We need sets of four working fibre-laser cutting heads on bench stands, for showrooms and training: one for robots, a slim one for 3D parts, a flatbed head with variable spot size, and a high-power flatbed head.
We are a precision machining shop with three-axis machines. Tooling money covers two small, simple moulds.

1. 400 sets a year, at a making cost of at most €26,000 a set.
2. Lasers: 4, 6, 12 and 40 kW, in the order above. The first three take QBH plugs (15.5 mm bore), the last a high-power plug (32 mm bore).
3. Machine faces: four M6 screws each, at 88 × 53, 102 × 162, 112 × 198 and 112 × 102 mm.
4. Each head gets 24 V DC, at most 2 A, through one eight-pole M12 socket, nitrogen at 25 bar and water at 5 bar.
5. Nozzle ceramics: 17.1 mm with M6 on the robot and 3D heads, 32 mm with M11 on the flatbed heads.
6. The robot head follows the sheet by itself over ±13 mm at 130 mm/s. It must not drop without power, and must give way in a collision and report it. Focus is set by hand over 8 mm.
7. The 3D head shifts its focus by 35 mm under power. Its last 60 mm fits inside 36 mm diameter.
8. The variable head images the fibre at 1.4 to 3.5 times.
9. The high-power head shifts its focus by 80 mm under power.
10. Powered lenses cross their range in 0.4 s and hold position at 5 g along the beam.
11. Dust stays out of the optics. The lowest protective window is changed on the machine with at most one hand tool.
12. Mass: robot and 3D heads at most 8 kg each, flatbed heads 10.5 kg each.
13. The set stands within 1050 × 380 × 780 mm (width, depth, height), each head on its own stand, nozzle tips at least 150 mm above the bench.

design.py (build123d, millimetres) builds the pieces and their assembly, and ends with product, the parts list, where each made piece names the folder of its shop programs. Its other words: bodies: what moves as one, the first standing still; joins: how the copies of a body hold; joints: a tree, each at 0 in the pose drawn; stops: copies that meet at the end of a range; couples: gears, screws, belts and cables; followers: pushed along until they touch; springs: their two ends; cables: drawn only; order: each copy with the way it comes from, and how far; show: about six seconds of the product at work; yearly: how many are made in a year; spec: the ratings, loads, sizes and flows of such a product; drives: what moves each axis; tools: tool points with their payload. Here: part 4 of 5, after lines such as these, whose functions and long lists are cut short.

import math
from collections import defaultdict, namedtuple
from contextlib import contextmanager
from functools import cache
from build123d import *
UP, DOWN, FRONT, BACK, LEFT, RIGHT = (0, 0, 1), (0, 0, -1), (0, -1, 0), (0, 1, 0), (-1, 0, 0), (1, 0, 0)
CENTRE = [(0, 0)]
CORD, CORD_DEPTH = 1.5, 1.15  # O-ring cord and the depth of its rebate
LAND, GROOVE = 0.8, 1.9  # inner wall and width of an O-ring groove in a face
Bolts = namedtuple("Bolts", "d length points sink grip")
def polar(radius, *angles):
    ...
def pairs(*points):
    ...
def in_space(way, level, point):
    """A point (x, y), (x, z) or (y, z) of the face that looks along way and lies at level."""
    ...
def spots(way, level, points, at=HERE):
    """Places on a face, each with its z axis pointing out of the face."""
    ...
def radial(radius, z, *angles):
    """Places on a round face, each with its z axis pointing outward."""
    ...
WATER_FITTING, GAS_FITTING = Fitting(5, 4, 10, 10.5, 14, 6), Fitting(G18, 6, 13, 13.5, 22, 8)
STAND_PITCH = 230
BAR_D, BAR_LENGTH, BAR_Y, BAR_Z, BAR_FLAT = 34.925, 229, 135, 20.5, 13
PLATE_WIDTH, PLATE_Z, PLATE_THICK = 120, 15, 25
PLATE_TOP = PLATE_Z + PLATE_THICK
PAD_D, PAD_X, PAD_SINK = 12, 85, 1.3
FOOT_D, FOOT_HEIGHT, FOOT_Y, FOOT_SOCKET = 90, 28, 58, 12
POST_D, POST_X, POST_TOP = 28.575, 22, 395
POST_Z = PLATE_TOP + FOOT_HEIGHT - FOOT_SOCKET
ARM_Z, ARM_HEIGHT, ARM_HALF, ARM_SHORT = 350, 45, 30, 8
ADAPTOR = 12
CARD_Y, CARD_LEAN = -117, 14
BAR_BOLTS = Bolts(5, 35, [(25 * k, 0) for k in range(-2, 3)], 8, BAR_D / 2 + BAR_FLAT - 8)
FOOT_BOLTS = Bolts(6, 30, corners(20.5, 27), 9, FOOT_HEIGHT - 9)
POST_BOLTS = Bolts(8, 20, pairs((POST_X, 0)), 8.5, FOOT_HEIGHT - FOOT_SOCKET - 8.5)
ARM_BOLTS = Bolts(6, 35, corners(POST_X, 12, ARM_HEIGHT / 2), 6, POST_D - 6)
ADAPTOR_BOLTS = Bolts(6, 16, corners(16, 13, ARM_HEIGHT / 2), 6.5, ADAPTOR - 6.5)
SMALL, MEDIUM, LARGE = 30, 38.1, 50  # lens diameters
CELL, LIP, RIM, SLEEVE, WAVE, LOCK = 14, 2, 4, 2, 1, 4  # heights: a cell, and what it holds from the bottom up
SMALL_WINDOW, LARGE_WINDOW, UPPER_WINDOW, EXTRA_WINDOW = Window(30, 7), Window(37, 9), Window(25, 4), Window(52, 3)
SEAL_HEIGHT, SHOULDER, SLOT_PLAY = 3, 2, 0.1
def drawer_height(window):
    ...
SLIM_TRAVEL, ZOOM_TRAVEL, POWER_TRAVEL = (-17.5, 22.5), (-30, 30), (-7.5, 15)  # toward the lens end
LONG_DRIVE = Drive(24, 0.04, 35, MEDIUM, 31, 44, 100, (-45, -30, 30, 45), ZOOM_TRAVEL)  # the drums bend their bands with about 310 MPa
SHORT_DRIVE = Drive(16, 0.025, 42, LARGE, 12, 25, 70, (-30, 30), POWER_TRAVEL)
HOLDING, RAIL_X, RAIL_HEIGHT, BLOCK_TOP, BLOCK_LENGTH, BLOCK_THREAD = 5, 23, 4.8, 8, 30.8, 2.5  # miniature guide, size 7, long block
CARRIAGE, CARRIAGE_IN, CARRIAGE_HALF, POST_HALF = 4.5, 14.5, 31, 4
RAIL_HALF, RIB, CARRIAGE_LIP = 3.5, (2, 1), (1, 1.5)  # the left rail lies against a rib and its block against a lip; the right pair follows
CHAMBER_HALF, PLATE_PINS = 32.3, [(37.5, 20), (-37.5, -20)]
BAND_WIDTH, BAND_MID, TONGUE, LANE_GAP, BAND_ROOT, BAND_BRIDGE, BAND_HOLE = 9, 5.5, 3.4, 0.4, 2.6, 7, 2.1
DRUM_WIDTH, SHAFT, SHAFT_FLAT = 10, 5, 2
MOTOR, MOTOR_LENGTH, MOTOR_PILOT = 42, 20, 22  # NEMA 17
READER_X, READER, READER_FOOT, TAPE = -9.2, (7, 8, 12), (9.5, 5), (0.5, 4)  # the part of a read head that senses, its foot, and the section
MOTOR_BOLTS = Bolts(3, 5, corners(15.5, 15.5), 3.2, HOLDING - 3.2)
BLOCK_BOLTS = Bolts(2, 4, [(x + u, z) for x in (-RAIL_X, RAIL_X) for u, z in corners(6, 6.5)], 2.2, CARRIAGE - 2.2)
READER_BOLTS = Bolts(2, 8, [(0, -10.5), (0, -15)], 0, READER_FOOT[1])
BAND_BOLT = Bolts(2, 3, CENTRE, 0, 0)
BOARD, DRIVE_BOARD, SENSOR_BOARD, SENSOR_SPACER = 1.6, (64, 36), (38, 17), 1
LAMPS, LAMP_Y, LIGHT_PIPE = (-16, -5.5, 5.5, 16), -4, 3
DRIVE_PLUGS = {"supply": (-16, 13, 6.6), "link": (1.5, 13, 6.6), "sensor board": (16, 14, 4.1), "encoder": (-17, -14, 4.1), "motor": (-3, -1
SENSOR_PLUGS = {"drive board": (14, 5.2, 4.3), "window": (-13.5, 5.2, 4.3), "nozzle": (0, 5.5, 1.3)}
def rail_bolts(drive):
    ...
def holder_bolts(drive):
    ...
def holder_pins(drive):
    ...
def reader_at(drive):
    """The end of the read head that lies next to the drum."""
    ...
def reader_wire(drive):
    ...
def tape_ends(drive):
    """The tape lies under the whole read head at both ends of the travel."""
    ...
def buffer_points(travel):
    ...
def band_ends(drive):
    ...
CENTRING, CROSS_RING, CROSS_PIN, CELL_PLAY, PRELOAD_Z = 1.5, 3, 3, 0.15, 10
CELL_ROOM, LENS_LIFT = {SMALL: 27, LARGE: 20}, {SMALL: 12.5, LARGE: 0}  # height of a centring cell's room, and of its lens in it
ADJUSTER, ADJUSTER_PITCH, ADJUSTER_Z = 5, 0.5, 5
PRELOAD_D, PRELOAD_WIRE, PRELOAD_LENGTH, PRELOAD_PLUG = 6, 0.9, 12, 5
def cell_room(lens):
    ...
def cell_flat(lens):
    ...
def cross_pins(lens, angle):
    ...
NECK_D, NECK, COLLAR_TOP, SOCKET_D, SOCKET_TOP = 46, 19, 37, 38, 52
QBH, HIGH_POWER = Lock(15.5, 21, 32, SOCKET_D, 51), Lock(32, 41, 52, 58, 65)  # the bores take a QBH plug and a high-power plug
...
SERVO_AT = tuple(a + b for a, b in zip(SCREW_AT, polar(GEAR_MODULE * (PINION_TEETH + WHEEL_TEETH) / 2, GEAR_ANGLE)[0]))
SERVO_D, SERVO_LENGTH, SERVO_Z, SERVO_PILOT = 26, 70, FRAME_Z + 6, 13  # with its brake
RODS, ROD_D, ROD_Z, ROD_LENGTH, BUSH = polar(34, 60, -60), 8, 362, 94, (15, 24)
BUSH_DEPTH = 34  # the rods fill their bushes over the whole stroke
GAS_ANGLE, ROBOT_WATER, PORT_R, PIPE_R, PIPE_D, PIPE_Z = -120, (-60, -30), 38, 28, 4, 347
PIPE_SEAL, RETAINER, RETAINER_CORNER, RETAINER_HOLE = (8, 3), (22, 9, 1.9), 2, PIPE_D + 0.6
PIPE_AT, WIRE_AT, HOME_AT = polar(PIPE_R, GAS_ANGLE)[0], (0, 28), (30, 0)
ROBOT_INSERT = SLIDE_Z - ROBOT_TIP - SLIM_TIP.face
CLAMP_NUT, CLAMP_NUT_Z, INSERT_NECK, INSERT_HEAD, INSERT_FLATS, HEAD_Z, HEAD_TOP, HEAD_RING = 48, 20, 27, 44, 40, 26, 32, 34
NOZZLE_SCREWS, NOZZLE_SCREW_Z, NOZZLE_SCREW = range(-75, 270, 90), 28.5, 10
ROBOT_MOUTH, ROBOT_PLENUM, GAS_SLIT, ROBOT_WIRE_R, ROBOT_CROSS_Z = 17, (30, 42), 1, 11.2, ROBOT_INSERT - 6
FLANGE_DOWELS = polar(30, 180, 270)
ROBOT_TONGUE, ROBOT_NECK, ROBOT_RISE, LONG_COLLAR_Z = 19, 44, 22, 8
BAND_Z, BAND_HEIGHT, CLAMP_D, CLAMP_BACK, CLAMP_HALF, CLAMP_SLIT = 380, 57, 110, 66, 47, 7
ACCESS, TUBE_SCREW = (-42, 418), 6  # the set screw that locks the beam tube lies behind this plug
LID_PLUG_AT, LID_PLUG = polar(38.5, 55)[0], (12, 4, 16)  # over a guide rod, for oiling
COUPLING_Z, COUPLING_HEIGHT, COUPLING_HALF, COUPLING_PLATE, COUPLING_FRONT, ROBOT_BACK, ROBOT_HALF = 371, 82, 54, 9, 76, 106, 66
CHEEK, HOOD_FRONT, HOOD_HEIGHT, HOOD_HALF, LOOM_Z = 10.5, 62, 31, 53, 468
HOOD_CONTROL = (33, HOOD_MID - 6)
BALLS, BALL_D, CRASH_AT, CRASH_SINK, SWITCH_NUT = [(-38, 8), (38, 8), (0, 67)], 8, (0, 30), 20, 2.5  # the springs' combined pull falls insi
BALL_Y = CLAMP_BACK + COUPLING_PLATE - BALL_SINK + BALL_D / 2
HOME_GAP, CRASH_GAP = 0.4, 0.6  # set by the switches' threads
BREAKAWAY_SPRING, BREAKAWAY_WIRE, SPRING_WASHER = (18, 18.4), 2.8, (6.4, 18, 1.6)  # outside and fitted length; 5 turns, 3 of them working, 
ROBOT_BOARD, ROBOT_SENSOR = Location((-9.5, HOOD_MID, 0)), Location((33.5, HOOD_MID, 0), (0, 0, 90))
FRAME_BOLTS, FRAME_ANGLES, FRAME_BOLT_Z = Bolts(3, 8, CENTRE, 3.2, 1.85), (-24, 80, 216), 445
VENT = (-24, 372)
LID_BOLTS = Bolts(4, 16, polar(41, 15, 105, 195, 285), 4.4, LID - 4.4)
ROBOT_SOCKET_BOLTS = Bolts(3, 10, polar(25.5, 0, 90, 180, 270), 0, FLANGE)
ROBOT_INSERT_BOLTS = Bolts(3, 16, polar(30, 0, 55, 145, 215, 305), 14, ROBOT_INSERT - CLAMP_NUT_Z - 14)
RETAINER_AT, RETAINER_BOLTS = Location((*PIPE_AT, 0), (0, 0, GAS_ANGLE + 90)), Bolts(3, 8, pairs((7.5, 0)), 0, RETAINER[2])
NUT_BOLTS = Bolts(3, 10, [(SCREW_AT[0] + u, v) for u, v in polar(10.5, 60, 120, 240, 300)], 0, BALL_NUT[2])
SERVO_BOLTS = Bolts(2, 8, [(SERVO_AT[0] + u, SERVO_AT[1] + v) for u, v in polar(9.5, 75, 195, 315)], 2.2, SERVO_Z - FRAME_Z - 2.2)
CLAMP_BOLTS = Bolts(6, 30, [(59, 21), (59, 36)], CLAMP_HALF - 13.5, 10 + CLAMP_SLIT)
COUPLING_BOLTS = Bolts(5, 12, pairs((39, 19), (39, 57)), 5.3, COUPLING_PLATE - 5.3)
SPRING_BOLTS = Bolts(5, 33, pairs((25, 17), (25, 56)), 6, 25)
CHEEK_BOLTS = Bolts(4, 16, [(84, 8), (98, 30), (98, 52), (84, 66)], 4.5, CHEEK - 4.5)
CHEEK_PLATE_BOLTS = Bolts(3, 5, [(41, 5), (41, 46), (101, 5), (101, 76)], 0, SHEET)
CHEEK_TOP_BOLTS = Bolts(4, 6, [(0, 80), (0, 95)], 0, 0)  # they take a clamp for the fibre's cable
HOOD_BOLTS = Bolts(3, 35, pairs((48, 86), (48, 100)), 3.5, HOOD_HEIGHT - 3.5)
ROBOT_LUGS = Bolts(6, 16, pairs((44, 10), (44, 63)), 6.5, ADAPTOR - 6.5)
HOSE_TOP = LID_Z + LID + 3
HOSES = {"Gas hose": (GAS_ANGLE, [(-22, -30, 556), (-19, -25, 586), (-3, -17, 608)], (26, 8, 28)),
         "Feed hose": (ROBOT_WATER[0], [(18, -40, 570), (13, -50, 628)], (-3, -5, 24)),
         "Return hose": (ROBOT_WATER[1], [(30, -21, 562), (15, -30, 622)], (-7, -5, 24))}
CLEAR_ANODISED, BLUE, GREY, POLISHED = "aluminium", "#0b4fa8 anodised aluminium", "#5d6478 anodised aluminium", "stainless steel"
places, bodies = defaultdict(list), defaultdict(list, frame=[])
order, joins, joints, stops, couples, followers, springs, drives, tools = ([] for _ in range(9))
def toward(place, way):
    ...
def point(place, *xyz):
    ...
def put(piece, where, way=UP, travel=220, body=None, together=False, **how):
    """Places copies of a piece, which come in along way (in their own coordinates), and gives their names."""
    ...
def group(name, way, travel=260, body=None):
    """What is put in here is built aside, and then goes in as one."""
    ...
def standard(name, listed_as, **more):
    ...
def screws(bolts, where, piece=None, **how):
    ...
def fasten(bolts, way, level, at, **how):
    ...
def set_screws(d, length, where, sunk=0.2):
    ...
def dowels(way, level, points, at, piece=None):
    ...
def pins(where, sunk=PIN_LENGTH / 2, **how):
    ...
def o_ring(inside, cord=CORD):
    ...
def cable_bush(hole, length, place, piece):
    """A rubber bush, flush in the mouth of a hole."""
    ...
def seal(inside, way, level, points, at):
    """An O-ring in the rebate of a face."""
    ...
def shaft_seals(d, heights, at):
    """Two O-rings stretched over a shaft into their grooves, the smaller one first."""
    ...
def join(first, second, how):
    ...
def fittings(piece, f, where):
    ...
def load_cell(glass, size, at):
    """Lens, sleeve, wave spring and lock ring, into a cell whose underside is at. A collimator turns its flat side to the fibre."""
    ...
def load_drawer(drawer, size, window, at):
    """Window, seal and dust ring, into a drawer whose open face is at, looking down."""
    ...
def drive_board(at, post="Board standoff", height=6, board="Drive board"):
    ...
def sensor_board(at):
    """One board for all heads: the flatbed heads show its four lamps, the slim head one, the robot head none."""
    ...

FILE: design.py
def band_drive(axis, drive, travel, glass, plate_piece, plate_at, at):
    """One lens axis on its holding plate."""
    size, lens_size, drum_size = ("Long", "Medium", "Large") if drive is LONG_DRIVE else ("Short", "Large", "Small")
    moving, turning, y = f"{axis} carriage", f"{axis} drum", drive.seat
    inward = Rot(90, 0, 0)  # z toward the beam, y along it
    with group(f"{axis} drive", toward(at, BACK)):
        plate = put(plate_piece, plate_at)
        put(plate_piece.replace("holding plate", "chamber seal"), at * Plane.XZ.offset(-CORD_DEPTH / 2 - y).location, travel=30)
        pins(spots(FRONT, y, PLATE_PINS, at))
        motor = put("Lens motor", at * Pos(0, y + HOLDING) * inward, DOWN, 40)
        shaft = put("Lens motor shaft", at * Pos(0, y + HOLDING) * inward, body=turning, together=True)
        fasten(MOTOR_BOLTS, FRONT, y, at)
        for x in (-RAIL_X, RAIL_X):
            put(f"{size} rail", at * Pos(x, y) * inward, travel=30)
            block = put(f"{size} rail block", at * Pos(x, y) * inward, body=moving, together=True)
        fasten(rail_bolts(drive), FRONT, y - RAIL_HEIGHT, at)
        buffers = put("Buffer", spots(FRONT, y, buffer_points(travel), at), travel=20)
        join(buffers, plate, "press")
        put("Read head", at * reader_at(drive) * Pos(0, y) * inward, travel=30)
        fasten(READER_BOLTS, FRONT, y - READER_FOOT[1], at * reader_at(drive))
        join(put("Wire seal", spots(FRONT, y + HOLDING, [reader_wire(drive)], at), travel=10), plate, "press")
        with group(f"{axis} carriage", toward(at, FRONT), 40, moving):
            drum_at = at * Pos(0, y - BAND_MID + DRUM_WIDTH / 2) * inward
            drum = put(f"{drum_size} drum", drum_at, body=turning)
            band = put(f"{size} band", at * Pos(0, y - BAND_MID) * inward, body="frame", in_place="wound")
            screws(BAND_BOLT, [drum_at * p for p in radial(drive.drum / 2 + drive.band, DRUM_WIDTH / 2, 180)], "Band screw", body=turning)
            carriage = put(f"{size} carriage", at, FRONT, 30)
            screws(BAND_BOLT, [at * p for p in band_ends(drive)])
            join(put(f"{size} magnetic scale", at * Pos(CARRIAGE_LIP[0] - CARRIAGE_IN, y - BLOCK_TOP - CARRIAGE / 2, tape_ends(drive)[0]), FRONT, 30), carriage, "glue")
            with group(f"{axis} lens holder", toward(at, FRONT), 30):
                holder = put(f"{lens_size} lens holder", at * Pos(0, 0, drive.lens_z))
                join(pins(spots(BACK, y - BLOCK_TOP - CARRIAGE, holder_pins(drive), at)), holder, "press")
            fasten(holder_bolts(drive), BACK, y - BLOCK_TOP, at)
            load_cell(glass, lens_size, at * Pos(0, 0, drive.lens_z))
            if glass == "Focusing lens 38":
                flat = y - BLOCK_TOP - CARRIAGE - 0.9
                join(put("Focus scale", at * Pos(0, -flat, drive.lens_z + CELL) * Rot(90, 0, 180), travel=20), holder, "glue")
        fasten(BLOCK_BOLTS, FRONT, y - BLOCK_TOP - CARRIAGE, at, body=moving)
        put(standard("Set screw M3x3", "ISO4026 M3x3", finish=POLISHED), [drum_at * p for p in radial(SHAFT_FLAT + 3, DRUM_WIDTH / 2, 90)], travel=15, body=turning)
    joints.append({"name": axis, "type": "slide", "on": "frame", "moves": moving, "at": point(at, RAIL_X, y - BLOCK_TOP / 2, 0), "axis": toward(at, UP), "range": list(travel)})
    joints.append({"name": turning, "type": "hinge", "on": "frame", "moves": turning, "at": point(at, 0, y - BAND_MID, 0), "axis": toward(at, FRONT)})
    stops.extend({"joint": axis, "at": end, "between": [block, buffer]} for end, buffer in zip(travel, buffers))
    couples.append({"follows": turning, "drive": axis, "ratio": round(360 / (math.pi * drive.drum), 3), "between": [drum, carriage], "belt": band})
    force = 140 / (drive.drum / 2)  # 0.14 N m on the drum
    drives.append({"joint": axis, "by": [motor, shaft], "rated": round(0.75 * force, 1), "peak": round(force, 1), "speed": 12.5 * drive.drum, "brake": False})


def centring(name, block, d, size, glass, floor, back, adjuster, aims, at):
    """Cross ring, cell, spring and the two fine screws. aims: for the left and the right screw, a point on its axis and the way out."""
    ring_body, cell_body, pin = f"{name} cross ring", f"{name} cell", standard("Dowel 3x8", "ISO2338 3x8")
    low = put(pin, [at * Pos(*p, floor + CROSS_RING - 8.3) for p in cross_pins(d, 45)], DOWN, 20)
    join(low, block, "press")
    ring = put(f"{size} cross ring", at * Pos(0, 0, floor), travel=50, body=ring_body)
    with group(cell_body, UP, 50, cell_body):
        cell = put(f"{size} centring cell", at * Pos(0, 0, floor + CROSS_RING))
        high = put(pin, [at * Pos(*p, floor + 0.3) for p in cross_pins(d, -45)], DOWN, 20)
        join(high, cell, "press")
        load_cell(glass, size, at * Pos(0, 0, floor + CROSS_RING + LENS_LIFT[d]))
    for side, body, on, guides, (base, out), (nx, ny) in zip(("left", "right"), (ring_body, cell_body), ("frame", ring_body), (low, high), aims, polar(1, -135, -45)):
        normal, base, out = Vector(nx, ny), Vector(*base, floor + CROSS_RING + ADJUSTER_Z), Vector(*out)
        centre = base + out * (cell_flat(d) + 2 - base.dot(normal)) / out.dot(normal)
        place, slide, screw_joint = at * Plane(centre, z_dir=out).location, f"{name} centring {side}", f"{name} {side} screw"
        screw = put(adjuster, place, travel=45, body=screw_joint)
        joint = {"name": screw_joint, "type": "screw", "on": "frame", "moves": screw_joint, "at": point(place), "axis": toward(place, UP), "pitch": ADJUSTER_PITCH}
        if adjuster == "Flat adjuster":  # its cap keeps it in
            cap = put("Centring cap", spots(FRONT, CHIN_Y + BLUE_CAP_SINK, [(base.X, base.Z)], at)[0], travel=20)
            out_by = centre.Y - FLAT_ADJUSTER - (CHIN_Y + BLUE_CAP_SINK + BLUE_CAP_SHANK)
            stops.append({"joint": screw_joint, "at": round(360 * out_by / ADJUSTER_PITCH), "between": [screw, cap]})
        else:
            out_by, joint["comes_out"] = SLIM_ADJUSTER, True
        joints.append({**joint, "range": [round(360 * mm / ADJUSTER_PITCH) for mm in (-CENTRING / out.dot(normal), out_by)]})
        joints.append({"name": slide, "type": "slide", "on": on, "moves": body, "at": point(at, 0, 0, floor + CROSS_RING), "axis": [nx, ny, 0], "range": [-CENTRING, CENTRING]})
        stops.extend({"joint": slide, "at": end, "between": [ring, guides[0]]} for end in (-CENTRING, CENTRING))
        followers.append({"joint": slide, "between": [cell, screw], "toward": 1})
    seal(cell_room(d), UP, floor + CROSS_RING + CELL_ROOM[d], CENTRE, at)
    z = floor + CROSS_RING + PRELOAD_Z
    spring = put("Centring spring", spots(BACK, cell_flat(d), [(0, z)], at)[0], travel=30)
    set_screws(8, PRELOAD_PLUG, spots(BACK, cell_flat(d) + PRELOAD_LENGTH + PRELOAD_PLUG, [(0, z)], at), 0)
    springs.append({"copy": spring, "from": [cell_body, point(at, 0, cell_flat(d), z)], "to": ["frame", point(at, 0, cell_flat(d) + PRELOAD_LENGTH, z)]})


def nozzle_unit(head, size, tip, at, side=-1):
    """Sensor insert, inner cone, ceramic, nut and nozzle; at is the nozzle's tip."""
    insert = put(f"{head} sensor insert", at * Pos(0, 0, tip.face))
    cone = put(f"{head} inner cone", at * Pos(0, 0, tip.face))
    join(cone, insert, "glue")
    if head == "Slim":
        cable_bush(2.5, CONE_FLANGE, at * Pos(*polar(SLIM_WIRE_R, -45)[0], tip.face + SLIM_INSERT), cone)
    join(put("Contact socket", at * Pos(0, side * tip.pin, tip.face), DOWN, 10), insert, "glue")
    put(o_ring(tip.nose, tip.cord), at * Pos(0, 0, tip.face + tip.cord * CORD_DEPTH / CORD / 2), DOWN, 10)
    put(f"{size} ceramic", at * Location((0, 0, tip.ceramic_z), (0, 0, 180 * (side > 0))), DOWN, 30)
    put(f"{size} nozzle nut", at * Pos(0, 0, tip.nut_z), DOWN, 30)
    tools.append({"on": put(f"{size} nozzle", at, DOWN, 30), "at": point(at), "payload_kg": 0})


def fibre_lock(name, kind, lock, socket, at):
    """Interlock bridge, key, sleeve with its two pins, and spring, in a socket whose ring sits as if its base were at."""
    join(put("Interlock bridge", at * radial(lock.bore / 2 + 0.3, BRIDGE_Z, 90)[0], travel=25), socket, "glue")
    join(pins(spots(UP, SLEEVE_Z, [key_point(lock)], at), KEY_DEPTH), socket, "press")
    with group(f"{name} sleeve", UP, 30):
        sleeve = put(f"{kind} sleeve", at * Pos(0, 0, SLEEVE_Z))
        join(pins([at * p for p in radial(lock.mouth / 2 - PIN_REACH, SLEEVE_Z + SLEEVE_HEIGHT / 2, 0, 180)], 0), sleeve, "press")
    put(f"{kind} spring", at * Pos(0, 0, SLEEVE_Z + SLEEVE_HEIGHT), travel=20)


def socket_dress(name, socket, collar, at, z, rise=0):
    fibre_lock(name, "Bayonet", QBH, socket, at * Pos(0, 0, rise))
    put(collar, at * Pos(0, 0, z), travel=80)
    set_screws(4, 3, [at * p for p in radial(SOCKET_D / 2 + 3, z + 6, -100)], 0)
    ring = put("Bayonet ring", at * Pos(0, 0, rise + COLLAR_TOP), travel=40)
    join(put("Dust cap", at * Pos(0, 0, rise + COLLAR_TOP), travel=40), ring, "press")


def fibre_socket(name, elbow_turns, at):
    with group(f"{name} socket", UP):
        socket = put("Fibre socket", at)
        with group(f"{name} aperture", DOWN, 40):
            put("Aperture", at * Pos(0, 0, -PILOT))
            shaft_seals(APERTURE_D, (WATER_Z + 4, WATER_Z - 7), at)
    fasten(SOCKET_BOLTS, UP, FLANGE, at)
    socket_dress(name, socket, "Socket collar", at, NECK)
    put("Elbow", [at * p * Rot(0, 0, turn) for p, turn in zip(radial(NECK_D / 2 - 0.7, WATER_Z, *WATER_ANGLES), elbow_turns)], travel=6)


def flatbed_lower(head, glass, tip_z, at):
    """Centring block, window block, bottom plate and nozzle unit, under a housing whose underside is at."""
    name = head.lower()
    block_at, window_at, plate_at = (at * Pos(0, 0, -z) for z in (CENTRING_BLOCK, CENTRING_BLOCK + WINDOW_BLOCK, LOWER_STACK))
    with group(f"{name} centring", DOWN):
        block = put("Centring block", block_at)
        put("Extra window", block_at * Pos(0, 0, CENTRING_FLOOR - EXTRA_SEAT), travel=50)
        put(o_ring(EXTRA_WINDOW.d - 0.5), block_at * Pos(0, 0, CENTRING_FLOOR - EXTRA_GLAND + CORD / 2), travel=50)
        centring(name, block, LARGE, "Large", glass, CENTRING_FLOOR, REAR, "Flat adjuster", [((x, 0), FRONT) for x in (-ADJUSTER_X, ADJUSTER_X)], block_at)
        seal(GALLERY_RING, UP, CENTRING_BLOCK, [GALLERY], block_at)
        dowels(UP, CENTRING_BLOCK, STACK_DOWELS, block_at)
    with group(f"{name} window block", DOWN):
        put("Window block", window_at)
        set_screws(8, 5, spots(BACK, REAR, [(GALLERY[0], 6.5)], window_at) + spots(LEFT, -HALF, [GAUGE_PORT], window_at))
        for piece, place in zip(("Stray-light sensor", "Gas pressure sensor"), spots(RIGHT, WATCH_FLOOR, [WINDOW_PROBE, GAS_PROBE], window_at)):
            put(piece, place, travel=30)
        put("Sensor gasket", window_at * Plane.YZ.offset(WATCH_SEAT).location, travel=20)
        put("Sensor cover", window_at * Plane.YZ.offset(WATCH_SEAT + WATCH_GASKET[1]).location, travel=20)
        fasten(WATCH_BOLTS, RIGHT, WATCH_SEAT + WATCH_BOLTS.grip, window_at)
        put("Gas ring", window_at, DOWN, 30)
        seal(FLAT_PLENUM + 1, DOWN, 0, CENTRE, window_at)
        seal(GALLERY_RING, UP, WINDOW_BLOCK, [GALLERY], window_at)
        dowels(UP, WINDOW_BLOCK, STACK_DOWELS, window_at)
    with group(f"{name} bottom plate", DOWN):
        plate = put("Bottom plate", plate_at)
        put("Insulating bush", spots(DOWN, STACK_BOLTS.sink, STACK_BOLTS.points, plate_at), travel=20)
        with group(f"{name} nozzle unit", UP):
            nozzle_unit(head, "Flat", FLAT_TIP, at * Pos(0, 0, tip_z))
            seal(FLAT_BORE, UP, BOTTOM_PLATE, CENTRE, plate_at)
        fasten(INSERT_BOLTS, UP, BOTTOM_PLATE, plate_at)
        sensor_board(plate_at * Pos(*SENSOR_AT, SENSOR_FLOOR))
        join(put("Angled light pipe", [plate_at * Location((x, CHIN_Y, LAMP_Z), (90, 0, 0)) for x in LAMPS], travel=20), plate, "glue")
        dowels(UP, BOTTOM_PLATE + INSULATOR / 2, STACK_DOWELS, plate_at, "Ceramic dowel")
        put("Insulator", plate_at * Pos(0, 0, BOTTOM_PLATE), travel=20)
    fasten(STACK_BOLTS, DOWN, 0, plate_at)
    with group(f"{name} cartridge", FRONT, 100):
        load_drawer(put("Window cartridge", window_at), "Large", LARGE_WINDOW, window_at * Pos(0, 0, WINDOW_BLOCK - SLOT_PLAY - drawer_height(LARGE_WINDOW)))
    fasten(CARTRIDGE_BOLTS, FRONT, CHIN_Y, window_at, piece="Long thumb screw")


def flatbed_top(head, bolts, purges, at):
    dowels(UP, 0, TOP_DOWELS, at)
    with group(f"{head.lower()} top block", UP):
        put(f"{head} top block", at)
        set_screws(8, 5, spots(LEFT, -HALF, [(GAS_CROSS, CROSS_Z)], at))
        set_screws(6, 4, spots(LEFT, -HALF, [(y, CROSS_Z) for y in purges], at))
        seal(34, DOWN, 0, CENTRE, at)
        seal(GALLERY_RING, DOWN, 0, [GALLERY], at)
        put("Upper window", at * Pos(0, 0, TOP_BLOCK - PILOT - CORD_DEPTH - UPPER_WINDOW.thick), travel=30)
        seal(22, UP, TOP_BLOCK - PILOT, CENTRE, at)
    fasten(bolts, UP, TOP_BLOCK, at)
    put("Gas inlet plug", at * Pos(*GAS_INLET, TOP_BLOCK), travel=20)
    return put("Control socket", at * Pos(*CONTROL_AT, TOP_BLOCK), travel=20)


def notch_seals(piece, face, room, at):
    """Each closes its notch round the harness, under the cover's O-ring."""
    (_, low), _, (_, high), _ = room
    by = LAND + GROOVE / 2
    join(put("Notch seal", [at * Location((x, face + NOTCH[1], z), (90, 0, 0)) for x, z in ((CONTROL_AT[0], high + by), (DUCT[0], low - by))], travel=20), piece, "glue")


def zoom_head(at):
    housing = put("Zoom housing", at)
    for axis, glass, drive, turn in zip(("zoom group 1", "zoom group 2"), ("Positive zoom lens", "Negative zoom lens"), ZOOM_DRIVES, (0, 180)):
        band_drive(axis, LONG_DRIVE, ZOOM_TRAVEL, glass, "Zoom holding plate", at * drive, at * drive)
        fasten(SIDE_PLATE_BOLTS, BACK, HALF, at * drive)
        cover_at = at * Location((0, 0, ZOOM_DRIVE_Z), (0, turn, 0)) * Pos(-HALF, 0)
        with group(f"{axis} cover", toward(cover_at, LEFT), 40):
            cover = put("Zoom side cover", cover_at)
            cable_bush(8, 11, spots(FRONT, ZOOM_FRONT, [(-SIDE_WIRE, 0)], cover_at)[0], cover)
            put("Side cover seal", cover_at * Plane.YZ.offset(-CORD_DEPTH / 2).location, travel=20)
            port = spots(UP, (WAIST_HIGH - WAIST_LOW) / 2, [((HALF - WAIST_HALF) / 2, 0)], cover_at)
            if turn:
                set_screws(6, 4, port)
            else:
                cable_bush(5, 4, port[0] * Pos(0, 0, -6), cover)
                put("SMA socket", port, travel=20)
        fasten(SIDE_COVER_BOLTS, LEFT, HALF - WAIST_HALF, cover_at)
    for board in ZOOM_BOARDS:
        drive_board(at * board)
    for piece, place in zip(("Stray-light sensor", "Pressure sensor"), spots(FRONT, ZOOM_FRONT, ZOOM_PROBES, at)):
        put(piece, place, travel=20)
    flatbed_lower("Zoom", "Zoom focusing lens", ZOOM_TIP - ZOOM_Z, at)
    top = at * Pos(0, 0, ZOOM_HEIGHT)
    socket = flatbed_top("Zoom", ZOOM_TOP_BOLTS, ZOOM_PURGES, top)
    join(put("Control socket cap", top * Pos(*CONTROL_AT, TOP_BLOCK), travel=20), socket, "press")
    for port in PURGE_PORTS:
        fitting, = fittings("Gas fitting", GAS_FITTING, [top * port])
        join(put("Blanking plug", top * port * Pos(0, 0, GAS_FITTING.height), travel=20), fitting, "press")  # the fitting's collet holds it
    fibre_socket("zoom", (38, -8), top * Pos(0, 0, TOP_BLOCK))
    notch_seals(housing, ZOOM_FRONT, ZOOM_ROOM, at)
    with group("zoom front cover", FRONT, 60):
        put("Zoom front cover", at)
        put("Zoom front seal", at * Plane.XZ.offset(-ZOOM_FRONT + CORD_DEPTH / 2).location, DOWN, 20)
    fasten(ZOOM_COVER_BOLTS, FRONT, NOSE_Y, at)
    fasten(ZOOM_WAIST_BOLTS, FRONT, NOSE_Y, at)


def power_head(at):
    put("Power housing", at)
    band_drive("power collimator", SHORT_DRIVE, POWER_TRAVEL, "Collimator 50", "Power holding plate", at, at * POWER_DRIVE)
    fasten(POWER_PLATE_BOLTS, FRONT, POWER_SEAM, at)
    for piece, place in zip(("Stray-light sensor", "Pressure sensor"), spots(FRONT, POWER_SEAM, POWER_PROBES, at)):
        put(piece, place, travel=20)
    drive_board(at * POWER_BOARD, "Tall board standoff", POWER_STANDOFF)
    flatbed_lower("Power", "Power focusing lens", POWER_TIP - POWER_Z, at)
    face = at * Pos(0, 0, POWER_TIP + FLAT_TIP.face - POWER_Z)
    shaft_seals(RING_SEAT, (RING_Z + 2, RING_Z + 11), face)
    ring_at = face * Location((0, 0, RING_Z), (0, 0, RING_TURN))
    with group("cooling ring", DOWN, 50):
        put("Cooling ring", ring_at)
        set_screws(5, 4, spots(LEFT, -59, [(y, RING_HEIGHT / 2) for x, y in RING_PORTS], ring_at))
        list(fittings("Water fitting", WATER_FITTING, spots(UP, RING_HEIGHT, RING_PORTS, ring_at)))
    fasten(RING_BOLTS, DOWN, 0, ring_at)
    top = at * Pos(0, 0, POWER_HEIGHT)
    flatbed_top("Power", POWER_TOP_BOLTS, POWER_PURGES, top)
    base = top * Pos(0, 0, TOP_BLOCK)
    with group("receiver base", UP):
        put("Receiver base", base)
        set_screws(5, 4, spots(LEFT, -HALF, pairs((WATER_Y, 4.5)), base), 0)
        with group("power aperture", UP, 40):
            put("Power aperture", base * Pos(0, 0, -PILOT))
            shaft_seals(COOLER_D, (2, 11), base * Pos(0, 0, -PILOT))
        list(fittings("Water fitting", WATER_FITTING, spots(UP, BASE_HEIGHT, [(WATER_X, -WATER_Y), (WATER_X, WATER_Y)], base)))
    collar = base * Pos(0, 0, BASE_HEIGHT)
    put("Receiver collar", collar, travel=50)
    fasten(RECEIVER_BOLTS, UP, FLANGE, collar)
    receiver = put("Fibre receiver", collar, travel=50)
    fibre_lock("receiver", "Receiver", HIGH_POWER, receiver, collar * Pos(0, 0, RECEIVER_RISE))
    ring = put("Receiver ring", collar * Pos(0, 0, RECEIVER_RISE + COLLAR_TOP), travel=40)
    join(put("Receiver plug", collar * Pos(0, 0, RECEIVER_PLUG_Z), travel=60), receiver, "press")
    join(put("Receiver cap", collar * Pos(0, 0, BLACK_CAP_Z), travel=40), ring, "press")
    notch_seals("Power holding plate-1", POWER_SEAM, POWER_ROOM, at)
    with group("power front cover", FRONT, 60):
        put("Power front cover", at)
        put("Power cover seal", at * Plane.XZ.offset(-POWER_SEAM + CORD_DEPTH / 2).location, DOWN, 20)
    fasten(POWER_COVER_BOLTS, FRONT, NOSE_Y, at)


def slim_drawer(name, at, **how):
    with group(name, FRONT, 90):
        load_drawer(put("Slim drawer", at), "Small", SMALL_WINDOW, at * Pos(0, 0, -drawer_height(SMALL_WINDOW)))
    fasten(SLIM_DRAWER_BOLTS, FRONT, SLIM_FRONT, at * Pos(0, 0, -SLIM_DRAWER / 2), **how)


def slim_head(at):
    put("Slim body", at)
    band_drive("slim focus", LONG_DRIVE, SLIM_TRAVEL, "Focusing lens 38", "Slim holding plate", at, at * SLIM_DRIVE)
    fasten(SLIM_PLATE_BOLTS, BACK, SLIM_BACK, at)
    cable_bush(SLIM_DUCT_D, HOLDING, spots(BACK, SLIM_BACK, [SLIM_DUCT], at)[0], "Slim holding plate-1")
    put("Pressure sensor", spots(BACK, SLIM_BACK, [SLIM_PROBE], at), travel=20)
    drive_board(at * SLIM_BOARD)
    sensor_board(at * SLIM_SENSOR)
    level = at * Pos(0, 0, SLIM_HEIGHT)
    dowels(UP, 0, SLIM_DOWELS, level)
    with group("slim centring", UP):
        block = put("Slim centring block", level)
        centring("slim", block, SMALL, "Small", "Collimator 30", SLIM_FLOOR, SLIM_BACK, "Slim adjuster", [((0, 0), way) for way in polar(1, -90 - FACET_ANGLE, -90 + FACET_ANGLE)], level)
        seal(32, DOWN, 0, CENTRE, level)
    for piece, below in (("Slim cooling block", SLIM_CENTRING), ("Slim spacer block", SLIM_COOLING), ("Slim top block", SLIM_SPACER)):
        level = level * Pos(0, 0, below)
        dowels(UP, 0, SLIM_DOWELS, level)
        put(piece, level, travel=40)
        if piece == "Slim cooling block":
            seal(34, UP, SLIM_COOLING, CENTRE, level)
            put("Elbow", [level * Plane(in_space(way, way[0] * SLIM_HALF, SLIM_WATER), x_dir=aim, z_dir=way).location for way, aim in ((LEFT, (0, 1, 0.1)), (RIGHT, UP))], travel=20)
    fasten(SLIM_UPPER_BOLTS, UP, SLIM_TOP, level)
    fibre_socket("slim", (62, 35), level * Pos(0, 0, SLIM_TOP))
    slim_drawer("upper drawer", level * Location((0, 0, SLOT_PLAY), (0, 180, 0)))
    window_at, plate_at = at * Pos(0, 0, -SLIM_WINDOW), at * Pos(0, 0, -SLIM_LOWER)
    with group("slim window block", DOWN):
        put("Slim window block", window_at)
        put("Slim gas ring", window_at, DOWN, 30)
        seal(SLIM_PLENUM + 1, DOWN, 0, CENTRE, window_at)
        dowels(UP, SLIM_WINDOW, SLIM_DOWELS, window_at)
        put("Stray-light sensor", spots(LEFT, -SLIM_HALF, [SIDE_PROBE], window_at), travel=20)
        side_at, (w, d, h) = window_at * Pos(-SLIM_HALF, 0), SIDE_BLOCK
        with group("side block", LEFT, 40):
            put("Slim side block", side_at)
            seal(7, RIGHT, 0, [SIDE_GAS], side_at)
            put("Gas inlet plug", side_at * Pos(SIDE_PORT_X, SIDE_GAS[0], h), travel=20)
            put("SMA socket", side_at * Pos(SIDE_PORT_X, SIDE_PROBE[0], h), travel=20)
        fasten(SIDE_BOLTS, LEFT, -w, side_at)
    with group("slim bottom plate", DOWN):
        put("Slim bottom plate", plate_at)
        put("Insulating bush", spots(DOWN, SLIM_LOWER_BOLTS.sink, SLIM_LOWER_BOLTS.points, plate_at), travel=20)
        with group("slim nozzle unit", DOWN, 40):
            nozzle_unit("Slim", "Slim", SLIM_TIP, at * Pos(0, 0, SLIM_TIP_Z - SLIM_Z))
            seal(SLIM_BORE, UP, 0, CENTRE, plate_at)
        fasten(SLIM_INSERT_BOLTS, UP, SLIM_BOTTOM, plate_at)
        coax = put("Coax block", plate_at * Pos(SLIM_HALF, 0), RIGHT, 20)
        cable_bush(6, 4, spots(RIGHT, SLIM_HALF + 4, [COAX_PORT], plate_at)[0], coax)
        fasten(COAX_BOLTS, RIGHT, SLIM_HALF + COAX_BOLTS.grip, plate_at)
        put("BNC socket", spots(RIGHT, SLIM_HALF + COAX_BOLTS.grip, [COAX_PORT], plate_at), travel=20)
        seal(SLIM_BORE, UP, SLIM_BOTTOM, CENTRE, plate_at)
        dowels(UP, SLIM_BOTTOM + INSULATOR / 2, SLIM_DOWELS, plate_at, "Ceramic dowel")
        put("Slim insulator", plate_at * Pos(0, 0, SLIM_BOTTOM), travel=20)
    fasten(SLIM_LOWER_BOLTS, DOWN, 0, plate_at)
    slim_drawer("lower drawer", at * Pos(0, 0, -SLOT_PLAY), piece="Short thumb screw")
    with group("slim front cover", FRONT, 40):
        cover = put("Slim front cover", at)
        join(put("Sight pane", at * Location((0, SLIM_FRONT + 3, SIGHT_Z), (90, 0, 0)), travel=20), cover, "glue")
        join(put("Straight light pipe", at * Location((0, SLIM_FRONT + 1, SLIM_LAMP_Z), (90, 0, 0)), travel=20), cover, "glue")
        put("Slim front seal", at * Plane.XZ.offset(-SLIM_SEAM + CORD_DEPTH / 2).location, DOWN, 20)
    fasten(SLIM_COVER_BOLTS, FRONT, SLIM_FRONT, at)
    with group("slim rear cover", BACK, 50):
        put("Slim rear cover", at)
        put("Slim cover seal", at * Plane.XZ.offset(-SLIM_BACK - CORD_DEPTH / 2).location, travel=20)
        put("Control socket", at * Pos(*SLIM_CONTROL, SLIM_REAR_HEIGHT), travel=20)
    fasten(SLIM_REAR_BOLTS, BACK, SLIM_REAR, at)

def robot_head(at):
    """at is on the beam axis, on the table."""
    def up(z, xy=(0, 0), turn=0):
        return at * Location((*xy, z), (0, 0, turn))

    frame_top, lid_top = FRAME_Z + FRAME_HEIGHT, LID_Z + LID
    barrel = put("Barrel", up(BARREL_Z))
    put("Vent plug", at * radial(BARREL_D / 2 - 0.2, VENT[1], VENT[0])[0], travel=10)
    with group("barrel mouth", DOWN):
        mouth = put("Barrel mouth", up(MOUTH_Z))
        join(put("Guide ring", up(MOUTH_Z + WIPER), DOWN, 30), mouth, "press")
        join(put("Slide wiper", up(MOUTH_Z), DOWN, 20), mouth, "press")
        buffer = put("Slide buffer", up(MOUTH_TOP), travel=20)
        join(buffer, mouth, "glue")
    with group("stand-off cartridge", UP, 320):
        with group("slide", UP, body="slide"):
            slide = put("Slide", up(SLIDE_Z))
            with group("focus cell", UP, 110, "focus cell"):
                cell = put("Focus cell", up(FOCUS_Z - FOCUS_SKIRT))
                load_cell("Focusing lens 30", "Small", up(FOCUS_Z))
            lock, _ = put("Focus lock screw", [at * p for p in radial(SKIRT_D / 2, SLIDE_Z + FOCUS_LOCK_Z, *FOCUS_LOCK_ANGLES)], travel=25)
            baffle = put("Baffle tube", up(BAFFLE_Z), travel=60)
            join(baffle, slide, "glue")
            join(put("Tube wiper", up(SLIDE_TOP - 5), travel=20), slide, "press")
            join(put("Pipe seal", up(SLIDE_TOP - 3, PIPE_AT), travel=20), slide, "press")
            put("Seal retainer", up(SLIDE_TOP) * RETAINER_AT, travel=20)
            fasten(RETAINER_BOLTS, UP, SLIDE_TOP + RETAINER[2], at * RETAINER_AT)
            cable_bush(6, 4, up(SLIDE_TOP, WIRE_AT), slide)
            for rod, xy in zip(put("Guide rod", [up(ROD_Z, xy) for xy in RODS], travel=30), RODS):
                sleeve = put("Stop sleeve", up(SLIDE_TOP, xy), travel=100)
                join([slide, sleeve], rod, "press")
            nut = put("Ball nut", up(SLIDE_TOP, SCREW_AT), travel=50)
            ball_screw = put("Ball screw", up(SCREW_Z, SCREW_AT), body="ball screw", together=True)
            fasten(NUT_BOLTS, UP, SLIDE_TOP + BALL_NUT[2], at)
            wheel_at = up(GEAR_Z, SCREW_AT, GEAR_ANGLE)
            wheel = put("Screw wheel", wheel_at, travel=40, body="ball screw")
            put(standard("Set screw M3x4", "ISO4026 M3x4", finish=POLISHED), [wheel_at * p for p in radial(3 + 4, GEAR_HUB / 2, 180)], travel=10, body="ball screw")
        with group("drive frame", UP, 110):
            frame = put("Drive frame", up(FRAME_Z))
            join(put("Ball bush", [up(frame_top - BUSH_DEPTH, xy) for xy in RODS], travel=40), frame, "glue")
            cable_bush(9, 4, spots(DOWN, FRAME_Z, [WIRE_AT], at)[0], frame)
            for z, way in ((FRAME_Z, DOWN), (FRAME_Z + 9, UP)):
                join(put("Bearing outer ring", up(z, SCREW_AT), way, 40), frame, "press")
                put("Bearing inner ring", up(z, SCREW_AT), body="ball screw", together=True)
                if way == DOWN:
                    put("Bearing spacer", up(z + 5, SCREW_AT), travel=40, body="ball screw")
            motor = put("Servo motor", up(SERVO_Z, SERVO_AT), travel=70)
            shaft = put("Servo shaft", up(GEAR_Z, SERVO_AT), body="servo rotor", together=True)
            fasten(SERVO_BOLTS, DOWN, FRAME_Z, at)
            pinion_at = up(GEAR_Z, SERVO_AT, GEAR_ANGLE + 180 + 180 / PINION_TEETH)
            pinion = put("Pinion", pinion_at, DOWN, 30, "servo rotor")
            put("Set screw M3x4", [pinion_at * p for p in radial(1.5 + 4, GEAR_HUB / 2, 180)], travel=10, body="servo rotor")
            put("Home switch", up(SLIDE_TOP + STROKE + HOME_GAP, HOME_AT), DOWN, 30)
            put("Switch nut", up(FRAME_Z - SWITCH_NUT, HOME_AT), DOWN, 30)
        put("Lock nut", up(FRAME_Z + 14, SCREW_AT), travel=40, body="ball screw")
        with group("beam tube", UP, 160):
            tube = put("Beam tube", up(TUBE_Z))
            join(put("Filter disc", at * radial(TUBE_D / 2 - FILTER_SINK, FILTER_Z, 0)[0], travel=10), tube, "glue")
            load_cell("Short collimator 30", "Small", up(COLLIMATOR_Z))
            join(put("Tube gasket", up(TUBE_TOP), travel=20), tube, "glue")
        put(standard(f"Set screw M4x{TUBE_SCREW}", f"ISO4026 M4x{TUBE_SCREW}", finish=POLISHED), at * radial(TUBE_D / 2 + TUBE_SCREW, ACCESS[1], ACCESS[0])[0], travel=40)
        put("Lid pillar", spots(UP, frame_top, LID_BOLTS.points, at), travel=30)
        with group("barrel lid", UP, 160):
            lid = put("Barrel lid", up(LID_Z))
            set_screws(5, 4, [at * p for p in radial(LID_D / 2, LID_Z + LID / 2, GAS_ANGLE, *ROBOT_WATER)])
            join(put("Gas pipe", up(PIPE_Z, PIPE_AT), DOWN, 20), lid, "glue")
            join(put("Lid plug", up(lid_top, LID_PLUG_AT), travel=20), lid, "press")
        fasten(LID_BOLTS, UP, lid_top, at)
    screws(FRAME_BOLTS, [at * p for p in radial(BARREL_D / 2, FRAME_BOLT_Z, *FRAME_ANGLES)])
    with group("robot nozzle unit", DOWN, 50, "slide"):
        face = up(SLIDE_Z - ROBOT_INSERT)
        put("Nozzle flange", face)
        with group("robot sensor insert", DOWN, 50):
            nozzle_unit("Robot", "Slim", SLIM_TIP, up(ROBOT_TIP), 1)
            seal(HEAD_RING, UP, HEAD_TOP, CENTRE, face)
        put("Clamp nut", face, DOWN, 60)
        set_screws(3, NOZZLE_SCREW, [face * p for p in radial(INSERT_FLATS / 2 + NOZZLE_SCREW, NOZZLE_SCREW_Z, *NOZZLE_SCREWS)], 0)
        put("Feed-through", up(SLIDE_Z - 0.2, WIRE_AT), travel=10)
        set_screws(5, 4, [face * p for p in radial(SLIDE_D / 2, ROBOT_CROSS_Z, GAS_ANGLE, 90)])
        dowels(UP, SLIDE_Z, FLANGE_DOWELS, at)
        seal(7, DOWN, SLIDE_Z, [PIPE_AT], at)
    with group("robot drawer", RIGHT, 80, "slide"):
        drawer = put("Robot drawer", up(SLIDE_Z))
        load_drawer(drawer, "Small", SMALL_WINDOW, up(SLIDE_Z))
        join(put("Window pad", at * Plane((DRAWER_TAB[0], 0, SLIDE_Z + DRAWER_TAB[2] - 0.3 - WINDOW_PAD[1] / 2), x_dir=BACK, z_dir=LEFT).location, travel=10), drawer, "glue")
    fasten(ROBOT_INSERT_BOLTS, DOWN, CLAMP_NUT_Z, face, body="slide")
    with group("robot aperture", UP, 70):
        put("Robot aperture", up(LID_Z))
        shaft_seals(COOLER_D, (2, 11), up(LID_Z))
    socket = put("Robot fibre socket", up(lid_top), travel=70)
    fasten(ROBOT_SOCKET_BOLTS, UP, lid_top + FLANGE, at)
    socket_dress("robot", socket, "Long socket collar", up(lid_top), LONG_COLLAR_Z, ROBOT_RISE)
    band = put("Clamp band", up(BAND_Z), DOWN, 200)
    fasten(CLAMP_BOLTS, RIGHT, CLAMP_HALF, up(BAND_Z))
    join(band, barrel, "clamp")
    join(put("Access plug", at * radial(CLAMP_D / 2, ACCESS[1], ACCESS[0])[0], travel=20), band, "press")
    join(put("Loom grommet", at * radial(BARREL_D / 2, LOOM_Z, 90)[0], travel=10), barrel, "press")
    mount = up(COUPLING_Z)
    plate = put("Coupling plate", mount, BACK, 30)
    fasten(COUPLING_BOLTS, BACK, CLAMP_BACK + COUPLING_PLATE, mount)
    join(put("Coupling ball", spots(BACK, BALL_Y, BALLS, mount), travel=20), plate, "glue")
    with group("coupling body", BACK, 50):
        coupling = put("Coupling body", mount)
        join(put("Ball seat", spots(FRONT, COUPLING_FRONT, BALLS, mount), travel=20), coupling, "glue")
    washer = ROBOT_BACK - SPRING_BOLTS.sink - SPRING_WASHER[2]
    put("Breakaway spring", spots(BACK, washer - BREAKAWAY_SPRING[1], SPRING_BOLTS.points, mount), travel=40)
    put("Large washer", spots(BACK, washer, SPRING_BOLTS.points, mount), travel=20)
    fasten(SPRING_BOLTS, BACK, ROBOT_BACK, mount, piece="Shoulder screw")
    put("Crash switch", spots(BACK, CLAMP_BACK + COUPLING_PLATE + CRASH_GAP, [CRASH_AT], mount), travel=40)
    put("Switch nut", spots(BACK, ROBOT_BACK - CRASH_SINK, [CRASH_AT], mount), travel=40)
    deck = mount * Pos(0, 0, COUPLING_HEIGHT)
    drive_board(deck * ROBOT_BOARD, board="Servo board")
    sensor_board(deck * ROBOT_SENSOR)
    with group("hood", UP, 40):
        hood = put("Hood", deck)
        join(put("Hood bush", spots(FRONT, HOOD_FRONT + 2, [(0, LOOM_Z)], at), travel=10), hood, "press")
    fasten(HOOD_BOLTS, UP, HOOD_HEIGHT, deck)
    put("Control socket", deck * Pos(*HOOD_CONTROL, HOOD_HEIGHT), travel=20)
    for piece, way in (("Left cheek", LEFT), ("Right cheek", RIGHT)):
        put(piece, mount * Pos(way[0] * COUPLING_HALF, 0), way, 20)
        outer = way[0] * (COUPLING_HALF + CHEEK)
        fasten(CHEEK_BOLTS, way, outer, mount)
        put("Cheek plate", mount * Plane.YZ.offset(outer - SHEET * (way == LEFT)).location, (0, 0, way[0]), 20)
        fasten(CHEEK_PLATE_BOLTS, way, outer + way[0] * SHEET, mount)
        fasten(CHEEK_TOP_BOLTS, UP, COUPLING_HEIGHT, mount * Pos(way[0] * (COUPLING_HALF + CHEEK / 2), 0))
    for name, (angle, points, end) in HOSES.items():
        port = spots(UP, lid_top, polar(PORT_R, angle), at)
        fitting, = fittings("Water fitting", WATER_FITTING, port)
        hose = put(name, port[0] * Pos(0, 0, HOSE_TOP - lid_top), in_place="threaded")
        join(hose, fitting, "press")  # the fitting's collet holds it
        join(put("Gas coupling" if name == "Gas hose" else "Water coupling", at * Plane(points[-1], z_dir=end).location, travel=12), hose, "press")
    joints.append({"name": "stand-off", "type": "slide", "on": "frame", "moves": "slide", "at": point(at, 0, 0, SLIDE_TOP), "axis": UP, "range": [-STROKE, STROKE]})
    joints.append({"name": "ball screw", "type": "hinge", "on": "frame", "moves": "ball screw", "at": point(at, *SCREW_AT, FRAME_Z), "axis": UP})
    joints.append({"name": "servo rotor", "type": "hinge", "on": "frame", "moves": "servo rotor", "at": point(at, *SERVO_AT, SERVO_Z), "axis": UP})
    joints.append({"name": "robot focus", "type": "screw", "on": "slide", "moves": "focus cell", "at": point(at, 0, 0, FOCUS_Z), "axis": UP, "pitch": FOCUS_PITCH, "range": [360 * z / FOCUS_PITCH for z in FOCUS_TRAVEL], "holds_by": [lock, cell]})
    stops.extend([{"joint": "stand-off", "at": -STROKE, "between": [slide, buffer]}, {"joint": "stand-off", "at": STROKE, "between": [sleeve, frame]}])
    stops.extend({"joint": "robot focus", "at": 360 * z / FOCUS_PITCH, "between": [cell, other]} for z, other in zip(FOCUS_TRAVEL, (slide, baffle)))
    couples.append({"follows": "ball screw", "drive": "stand-off", "ratio": -360 / SCREW_LEAD, "between": [ball_screw, nut], "unit": True})
    couples.append({"follows": "servo rotor", "drive": "ball screw", "ratio": -WHEEL_TEETH / PINION_TEETH, "between": [pinion, wheel]})
    speed = 6000 / 60 * PINION_TEETH / WHEEL_TEETH * SCREW_LEAD  # 6000 rpm
    force = 26 * WHEEL_TEETH / PINION_TEETH * 2 * math.pi / SCREW_LEAD * 0.83  # 26 mN m through gears and screw
    drives.append({"joint": "stand-off", "by": [motor, shaft], "rated": round(force), "peak": round(force * 1.8 / 1.1), "speed": speed, "brake": True})  # 1.1 A rated, and the bridge's limit of 1.8 A


def stand(head, arm, back, at):
    put("Stand plate", at * Pos(0, 0, PLATE_Z))
    plate = f"Stand plate-{len(places['Stand plate'])}"
    for turn in (0, 180):
        bar_at = at * Rot(0, 0, turn) * Pos(0, -BAR_Y, BAR_Z)
        bar = put("Stand bar", bar_at, FRONT, 30)
        fasten(BAR_BOLTS, FRONT, -BAR_D / 2, bar_at)
        join(put("Stand pad", [bar_at * Pos(x, 0, -BAR_Z) for x in (-PAD_X, PAD_X)], DOWN, 10), bar, "glue")
    foot_at, arm_at = at * Pos(0, FOOT_Y, PLATE_TOP), at * Pos(0, FOOT_Y, ARM_Z)
    with group(f"{head.lower()} column", UP, 50):
        put("Stand foot", foot_at)
        put("Stand post", [at * Pos(x, FOOT_Y, POST_Z) for x in (-POST_X, POST_X)], travel=30)
        fasten(POST_BOLTS, DOWN, 0, foot_at)
    fasten(FOOT_BOLTS, UP, FOOT_HEIGHT, foot_at)
    put(arm, arm_at, FRONT, 30)
    fasten(ARM_BOLTS, BACK, POST_D / 2, arm_at)
    put(f"{head} adaptor", at * Pos(0, back, ARM_Z), FRONT, 30)
    fasten(ADAPTOR_BOLTS, FRONT, back, at * Pos(0, 0, ARM_Z))
    holder = put("Card stand", at * Pos(0, CARD_Y, PLATE_TOP), travel=20)
    join(holder, plate, "rests")
    join(put("Card", at * Pos(0, CARD_Y, PLATE_TOP), (0, math.sin(math.radians(CARD_LEAN)), math.cos(math.radians(CARD_LEAN))), 20), holder, "rests")


ROBOT_X, SLIM_X, ZOOM_X, POWER_X = (STAND_PITCH * (k - 1.5) for k in range(4))
ROBOT, SLIM, ZOOM, POWER = Pos(ROBOT_X, ROBOT_Y), Pos(SLIM_X, SLIM_Y, SLIM_Z), Pos(ZOOM_X, ZOOM_Y, ZOOM_Z), Pos(POWER_X, POWER_Y, POWER_Z)
FLAT_LUG_BOLTS = Bolts(6, 20, pairs((LUG_X, LUG_Z - CENTRING_BLOCK - WINDOW_BLOCK)), 0, REAR - LUG_Y)

with group("robot display", UP, 50):
    stand("Robot", "Robot stand arm", ROBOT_Y + ROBOT_BACK, Pos(ROBOT_X, 0))
    with group("robot head", FRONT, 60):
        robot_head(ROBOT)
    fasten(ROBOT_LUGS, BACK, ROBOT_BACK + ADAPTOR, ROBOT * Pos(0, 0, COUPLING_Z))
with group("slim display", FRONT, 400):
    stand("Slim", "Long stand arm", SLIM_Y + SLIM_REAR, Pos(SLIM_X, 0))
    with group("slim head", FRONT, 60):
        slim_head(SLIM)
    fasten(SLIM_LUGS, FRONT, SLIM_REAR - SLIM_LUGS.grip, SLIM)
with group("zoom display", FRONT, 400):
    stand("Zoom", "Long stand arm", ZOOM_Y + REAR, Pos(ZOOM_X, 0))
    with group("zoom head", FRONT, 60):
        zoom_head(ZOOM)
    fasten(ZOOM_EARS, FRONT, EAR_Y, ZOOM)
    fasten(FLAT_LUG_BOLTS, FRONT, LUG_Y, ZOOM)
with group("power display", FRONT, 400):
    stand("Power", "Power stand arm", POWER_Y + REAR, Pos(POWER_X, 0))
    with group("power head", FRONT, 60):
        power_head(POWER)
    fasten(POWER_EARS, FRONT, EAR_Y, POWER)
    fasten(FLAT_LUG_BOLTS, FRONT, LUG_Y, POWER)


# ---------------------------------------------------------------- wiring

FLAT_CABLE, THIN_CABLE = 1, 0.8
PLUG_RISE, SENSOR_RISE = 9.4, 8.6  # where the harnesses turn over a drive board and over a sensor board
LINK_SPAN = 10  # from the first pole to the last of a JST PH plug with six


def wire(at, *points, d=FLAT_CABLE, finish="grey plastic", moving=0):
    """A cable along corner points, each rounded to three diameters and more. The first `moving` corners ride on the robot head's slide."""
    points = [Vector(point(at, *p)) for p in points]
    ways = [(b - a).normalized() for a, b in zip(points, points[1:])]
    through = [(0, points[0], ways[0])]
    for k, (corner, into, out) in enumerate(zip(points[1:], ways, ways[1:]), 1):
        back = 3.3 * d * math.tan(math.radians(into.get_angle(out)) / 2)
        through += [(k, corner - into * back, into), (k, corner + out * back, out)]
    through.append((len(ways), points[-1], ways[-1]))
    return {"d": d, "finish": finish, "through": [["slide" if k < moving else "frame", [round(c, 2) for c in p], [round(c, 3) for c in way]] for k, p, way in through]}


def plug(board, name, post=6):
    """The last two corners of a harness that ends in a plug of a drive board."""
    x, y, height = DRIVE_PLUGS[name]
    return [point(board, x, y, post + BOARD + z) for z in (PLUG_RISE, height)]


def ready_bridge(at, board, post=6):
    """The wire loop from pole 1 to pole 6 of plug "link", which feeds the ready line on a head's last drive board."""
    ends = [plug(board * Pos(s * LINK_SPAN / 2, 0), "link", post) for s in (-1, 1)]
    return wire(at, *reversed(ends[0]), *ends[1], d=THIN_CABLE)


def sensor_plug(board, name="drive board"):
    """The first two corners of a harness that leaves a sensor board."""
    x, y, height = SENSOR_PLUGS[name]
    return [point(board, x, y, SENSOR_SPACER + BOARD + z) for z in (height, SENSOR_RISE)]


def nozzle_plug(board):
    x, y, height = SENSOR_PLUGS["nozzle"]
    return [point(board, x, y + run, SENSOR_SPACER + BOARD + height) for run in (4, 1)]


def on(at, *points):
    return [point(at, *p) for p in points]


def reader_lead(drive, at, y):
    """From a read head through its holding plate, out to y."""
    x, z = reader_wire(drive)
    return on(at, (x, drive.seat - 9, reader_at(drive).position.Z - READER[1]), (x, drive.seat - 9, z), (x, y, z))


def flatbed_wires(at, insert, shoulder, face_y, rest):
    """The nozzle wire up through the sensor insert, the leads of the window block's two sensors, and the sensor board's harness up the duct, through its notch and on along rest."""
    top, board = BOTTOM_PLATE - LOWER_STACK, Pos(*SENSOR_AT, SENSOR_FLOOR - LOWER_STACK)
    face, cross, start, block = top - insert, top - 8.5, sensor_plug(board), top + INSULATOR
    z, notch, (x, y) = start[1][2], face_y + NOTCH[1] / 2, DUCT
    wires = [wire(at, (0, -FLAT_TIP.pin, face + 2), (0, -FLAT_TIP.pin, face + shoulder + 1), (0, -20.5, face + shoulder + 7), (0, -20.5, cross), (0, -39, cross), *nozzle_plug(board), d=THIN_CABLE, finish="white plastic"),
             wire(at, *start, (x, start[1][1], z), (x, y, z), (x, y, -8), (x, notch, -8), *rest, d=THIN_CABLE)]
    for (u, v), by in ((WINDOW_PROBE, 0), (GAS_PROBE, 1)):
        wires.append(wire(at, (WATCH_FLOOR + 7, u, block + v), (WATCH_SEAT - 2, u, block + v), (WATCH_SEAT - 2, -12 - 3 * by, block + 13 - 5 * by), (35, -17, block + 7), (34.5, -19 + by, block + 2), (x + 1.5, y + by, block + 2),
                          (x + 1.5, y + by, z + 1), (x, -49 - by, z + 1), (0, -50 - by, z), *reversed(sensor_plug(board, "window")), d=THIN_CABLE))
    return wires


def supply_lead(face_y, height, room):
    """From a flatbed head's control socket down through its notch."""
    (x, y), notch = CONTROL_AT, face_y + NOTCH[1] / 2
    return [(x, y, height + TOP_BLOCK - 8), (x, y, height + 11), (x, notch, height + 3), (x, notch, room[2][1] - 3.5)]


def zoom_wires():
    left, right = ZOOM_BOARDS
    y, x = plug(left, "supply")[0][1], HALF + SIDE_WIRE
    wires = [wire(ZOOM, *supply_lead(ZOOM_FRONT, ZOOM_HEIGHT, ZOOM_ROOM), (CONTROL_AT[0], y, 165), *plug(right, "supply")),
             wire(ZOOM, *reversed(plug(right, "link")), *plug(left, "supply")),
             ready_bridge(ZOOM, left),
             wire(ZOOM, (-x - 1, 0, WAIST_HIGH - 4), (-x - 1, 0, 125), (-x, -30, 125), (-x, -30, ZOOM_DRIVE_Z + 2), (-x, y, ZOOM_DRIVE_Z + 2), *plug(left, "input 2"), finish="white plastic")]
    for drive, board, (u, z) in zip(ZOOM_DRIVES, ZOOM_BOARDS, ZOOM_PROBES):
        wires += [wire(ZOOM, *on(drive, (-MOTOR / 2, x, 0), (y, x, 0)), *plug(board, "motor")),
                  wire(ZOOM, *reader_lead(LONG_DRIVE, drive, x), *on(drive, (-27, x, reader_wire(LONG_DRIVE)[1]), (-27, x, -2), (y, x, -2)), *plug(board, "encoder")),
                  wire(ZOOM, (u, ZOOM_FRONT - 7, z), (u, y, z), *plug(board, "input 1"))]
    return wires + flatbed_wires(ZOOM, ZOOM_INSERT, 24, ZOOM_FRONT, [(DUCT[0], ZOOM_FRONT + NOTCH[1] / 2, 14), (DUCT[0], ZOOM_FRONT - 5, 22), (DUCT[0], ZOOM_FRONT - 5, 38), (DUCT[0], y, 50), *plug(right, "sensor board")])


def power_wires():
    def to(name):
        return plug(POWER_BOARD, name, POWER_STANDOFF)

    y, near, beside, under = to("supply")[0][1], POWER_SEAM - 6, MOTOR / 2 + 2, 25.5
    top = POWER_DRIVE.position.Z + MOTOR / 2
    return [wire(POWER, *supply_lead(POWER_SEAM, POWER_HEIGHT, POWER_ROOM), (CONTROL_AT[0], near, 81), (20, y, 74), *to("supply")),
            ready_bridge(POWER, POWER_BOARD, POWER_STANDOFF),
            wire(POWER, (6, near, top), (6, near, top + 6), (6, y, top + 6), *to("motor")),
            wire(POWER, *reader_lead(SHORT_DRIVE, POWER_DRIVE, -near), (-beside, near, 10), (-beside, near, under), (-beside, y, under), *to("encoder")),
            *[wire(POWER, (x, POWER_SEAM - 7, z), (x, y, z), *to(name)) for (x, z), name in zip(POWER_PROBES, ("input 1", "input 2"))],
            *flatbed_wires(POWER, POWER_INSERT, 40, POWER_SEAM, [(DUCT[0], POWER_SEAM + NOTCH[1] / 2, 8.5), (beside, near, 18), (beside, near, under), (beside, y, under), *to("sensor board")])]


def slim_wires():
    y, (u, v), beside = plug(SLIM_BOARD, "supply")[0][1], SLIM_DUCT, MOTOR / 2 + 5
    face, pin, (wx, wy) = -SLIM_LOWER - SLIM_INSERT, SLIM_TIP.pin, polar(SLIM_WIRE_R, -45)[0]
    coax, side_x, side_z = COAX_AT[1] - SLIM_LOWER, SIDE_PORT_X - SLIM_HALF, SIDE_PROBE[1] - SLIM_WINDOW
    start = sensor_plug(SLIM_SENSOR)
    return [wire(SLIM, (*SLIM_CONTROL, SLIM_REAR_HEIGHT - 8), (*SLIM_CONTROL, 178), (SLIM_CONTROL[0], y, 171), *plug(SLIM_BOARD, "supply")),
            ready_bridge(SLIM, SLIM_BOARD),
            wire(SLIM, (MOTOR / 2, 50, 85), (beside, 50, 85), (beside, 50, 120), (beside, y, 130), *plug(SLIM_BOARD, "motor")),
            wire(SLIM, *reader_lead(LONG_DRIVE, SLIM_DRIVE, SLIM_BACK + 3.5), (22, SLIM_BACK + 3.5, 130), (22, y, 136), *plug(SLIM_BOARD, "encoder")),
            wire(SLIM, (SLIM_PROBE[0], SLIM_BACK + 7, SLIM_PROBE[1]), (SLIM_PROBE[0], y, SLIM_PROBE[1]), (beside, y, 55), (beside, y, 112), *plug(SLIM_BOARD, "input 1")),
            wire(SLIM, *start, (14, start[1][1], 54), (u, SLIM_SEAM - 4, 66), (u, SLIM_SEAM - 4, v), (u, y, v), *plug(SLIM_BOARD, "sensor board"), d=THIN_CABLE),
            wire(SLIM, *on(Pos(0, 0, face), (0, -pin, 2), (0, -pin, 35), (0, -10.5, 39), (0, -10.5, 58.5), (wx, wy, 66)), (wx, wy, coax), (-COAX_AT[0], COAX_AT[0], coax),
                 (SLIM_HALF + 4, COAX_AT[0], coax), d=THIN_CABLE, finish="white plastic"),
            wire(SLIM, (side_x, SIDE_PROBE[0], SIDE_BLOCK[2] - 4 - SLIM_WINDOW), (side_x, SIDE_PROBE[0], side_z), (-SLIM_HALF - 7, SIDE_PROBE[0], side_z), finish="white plastic")]
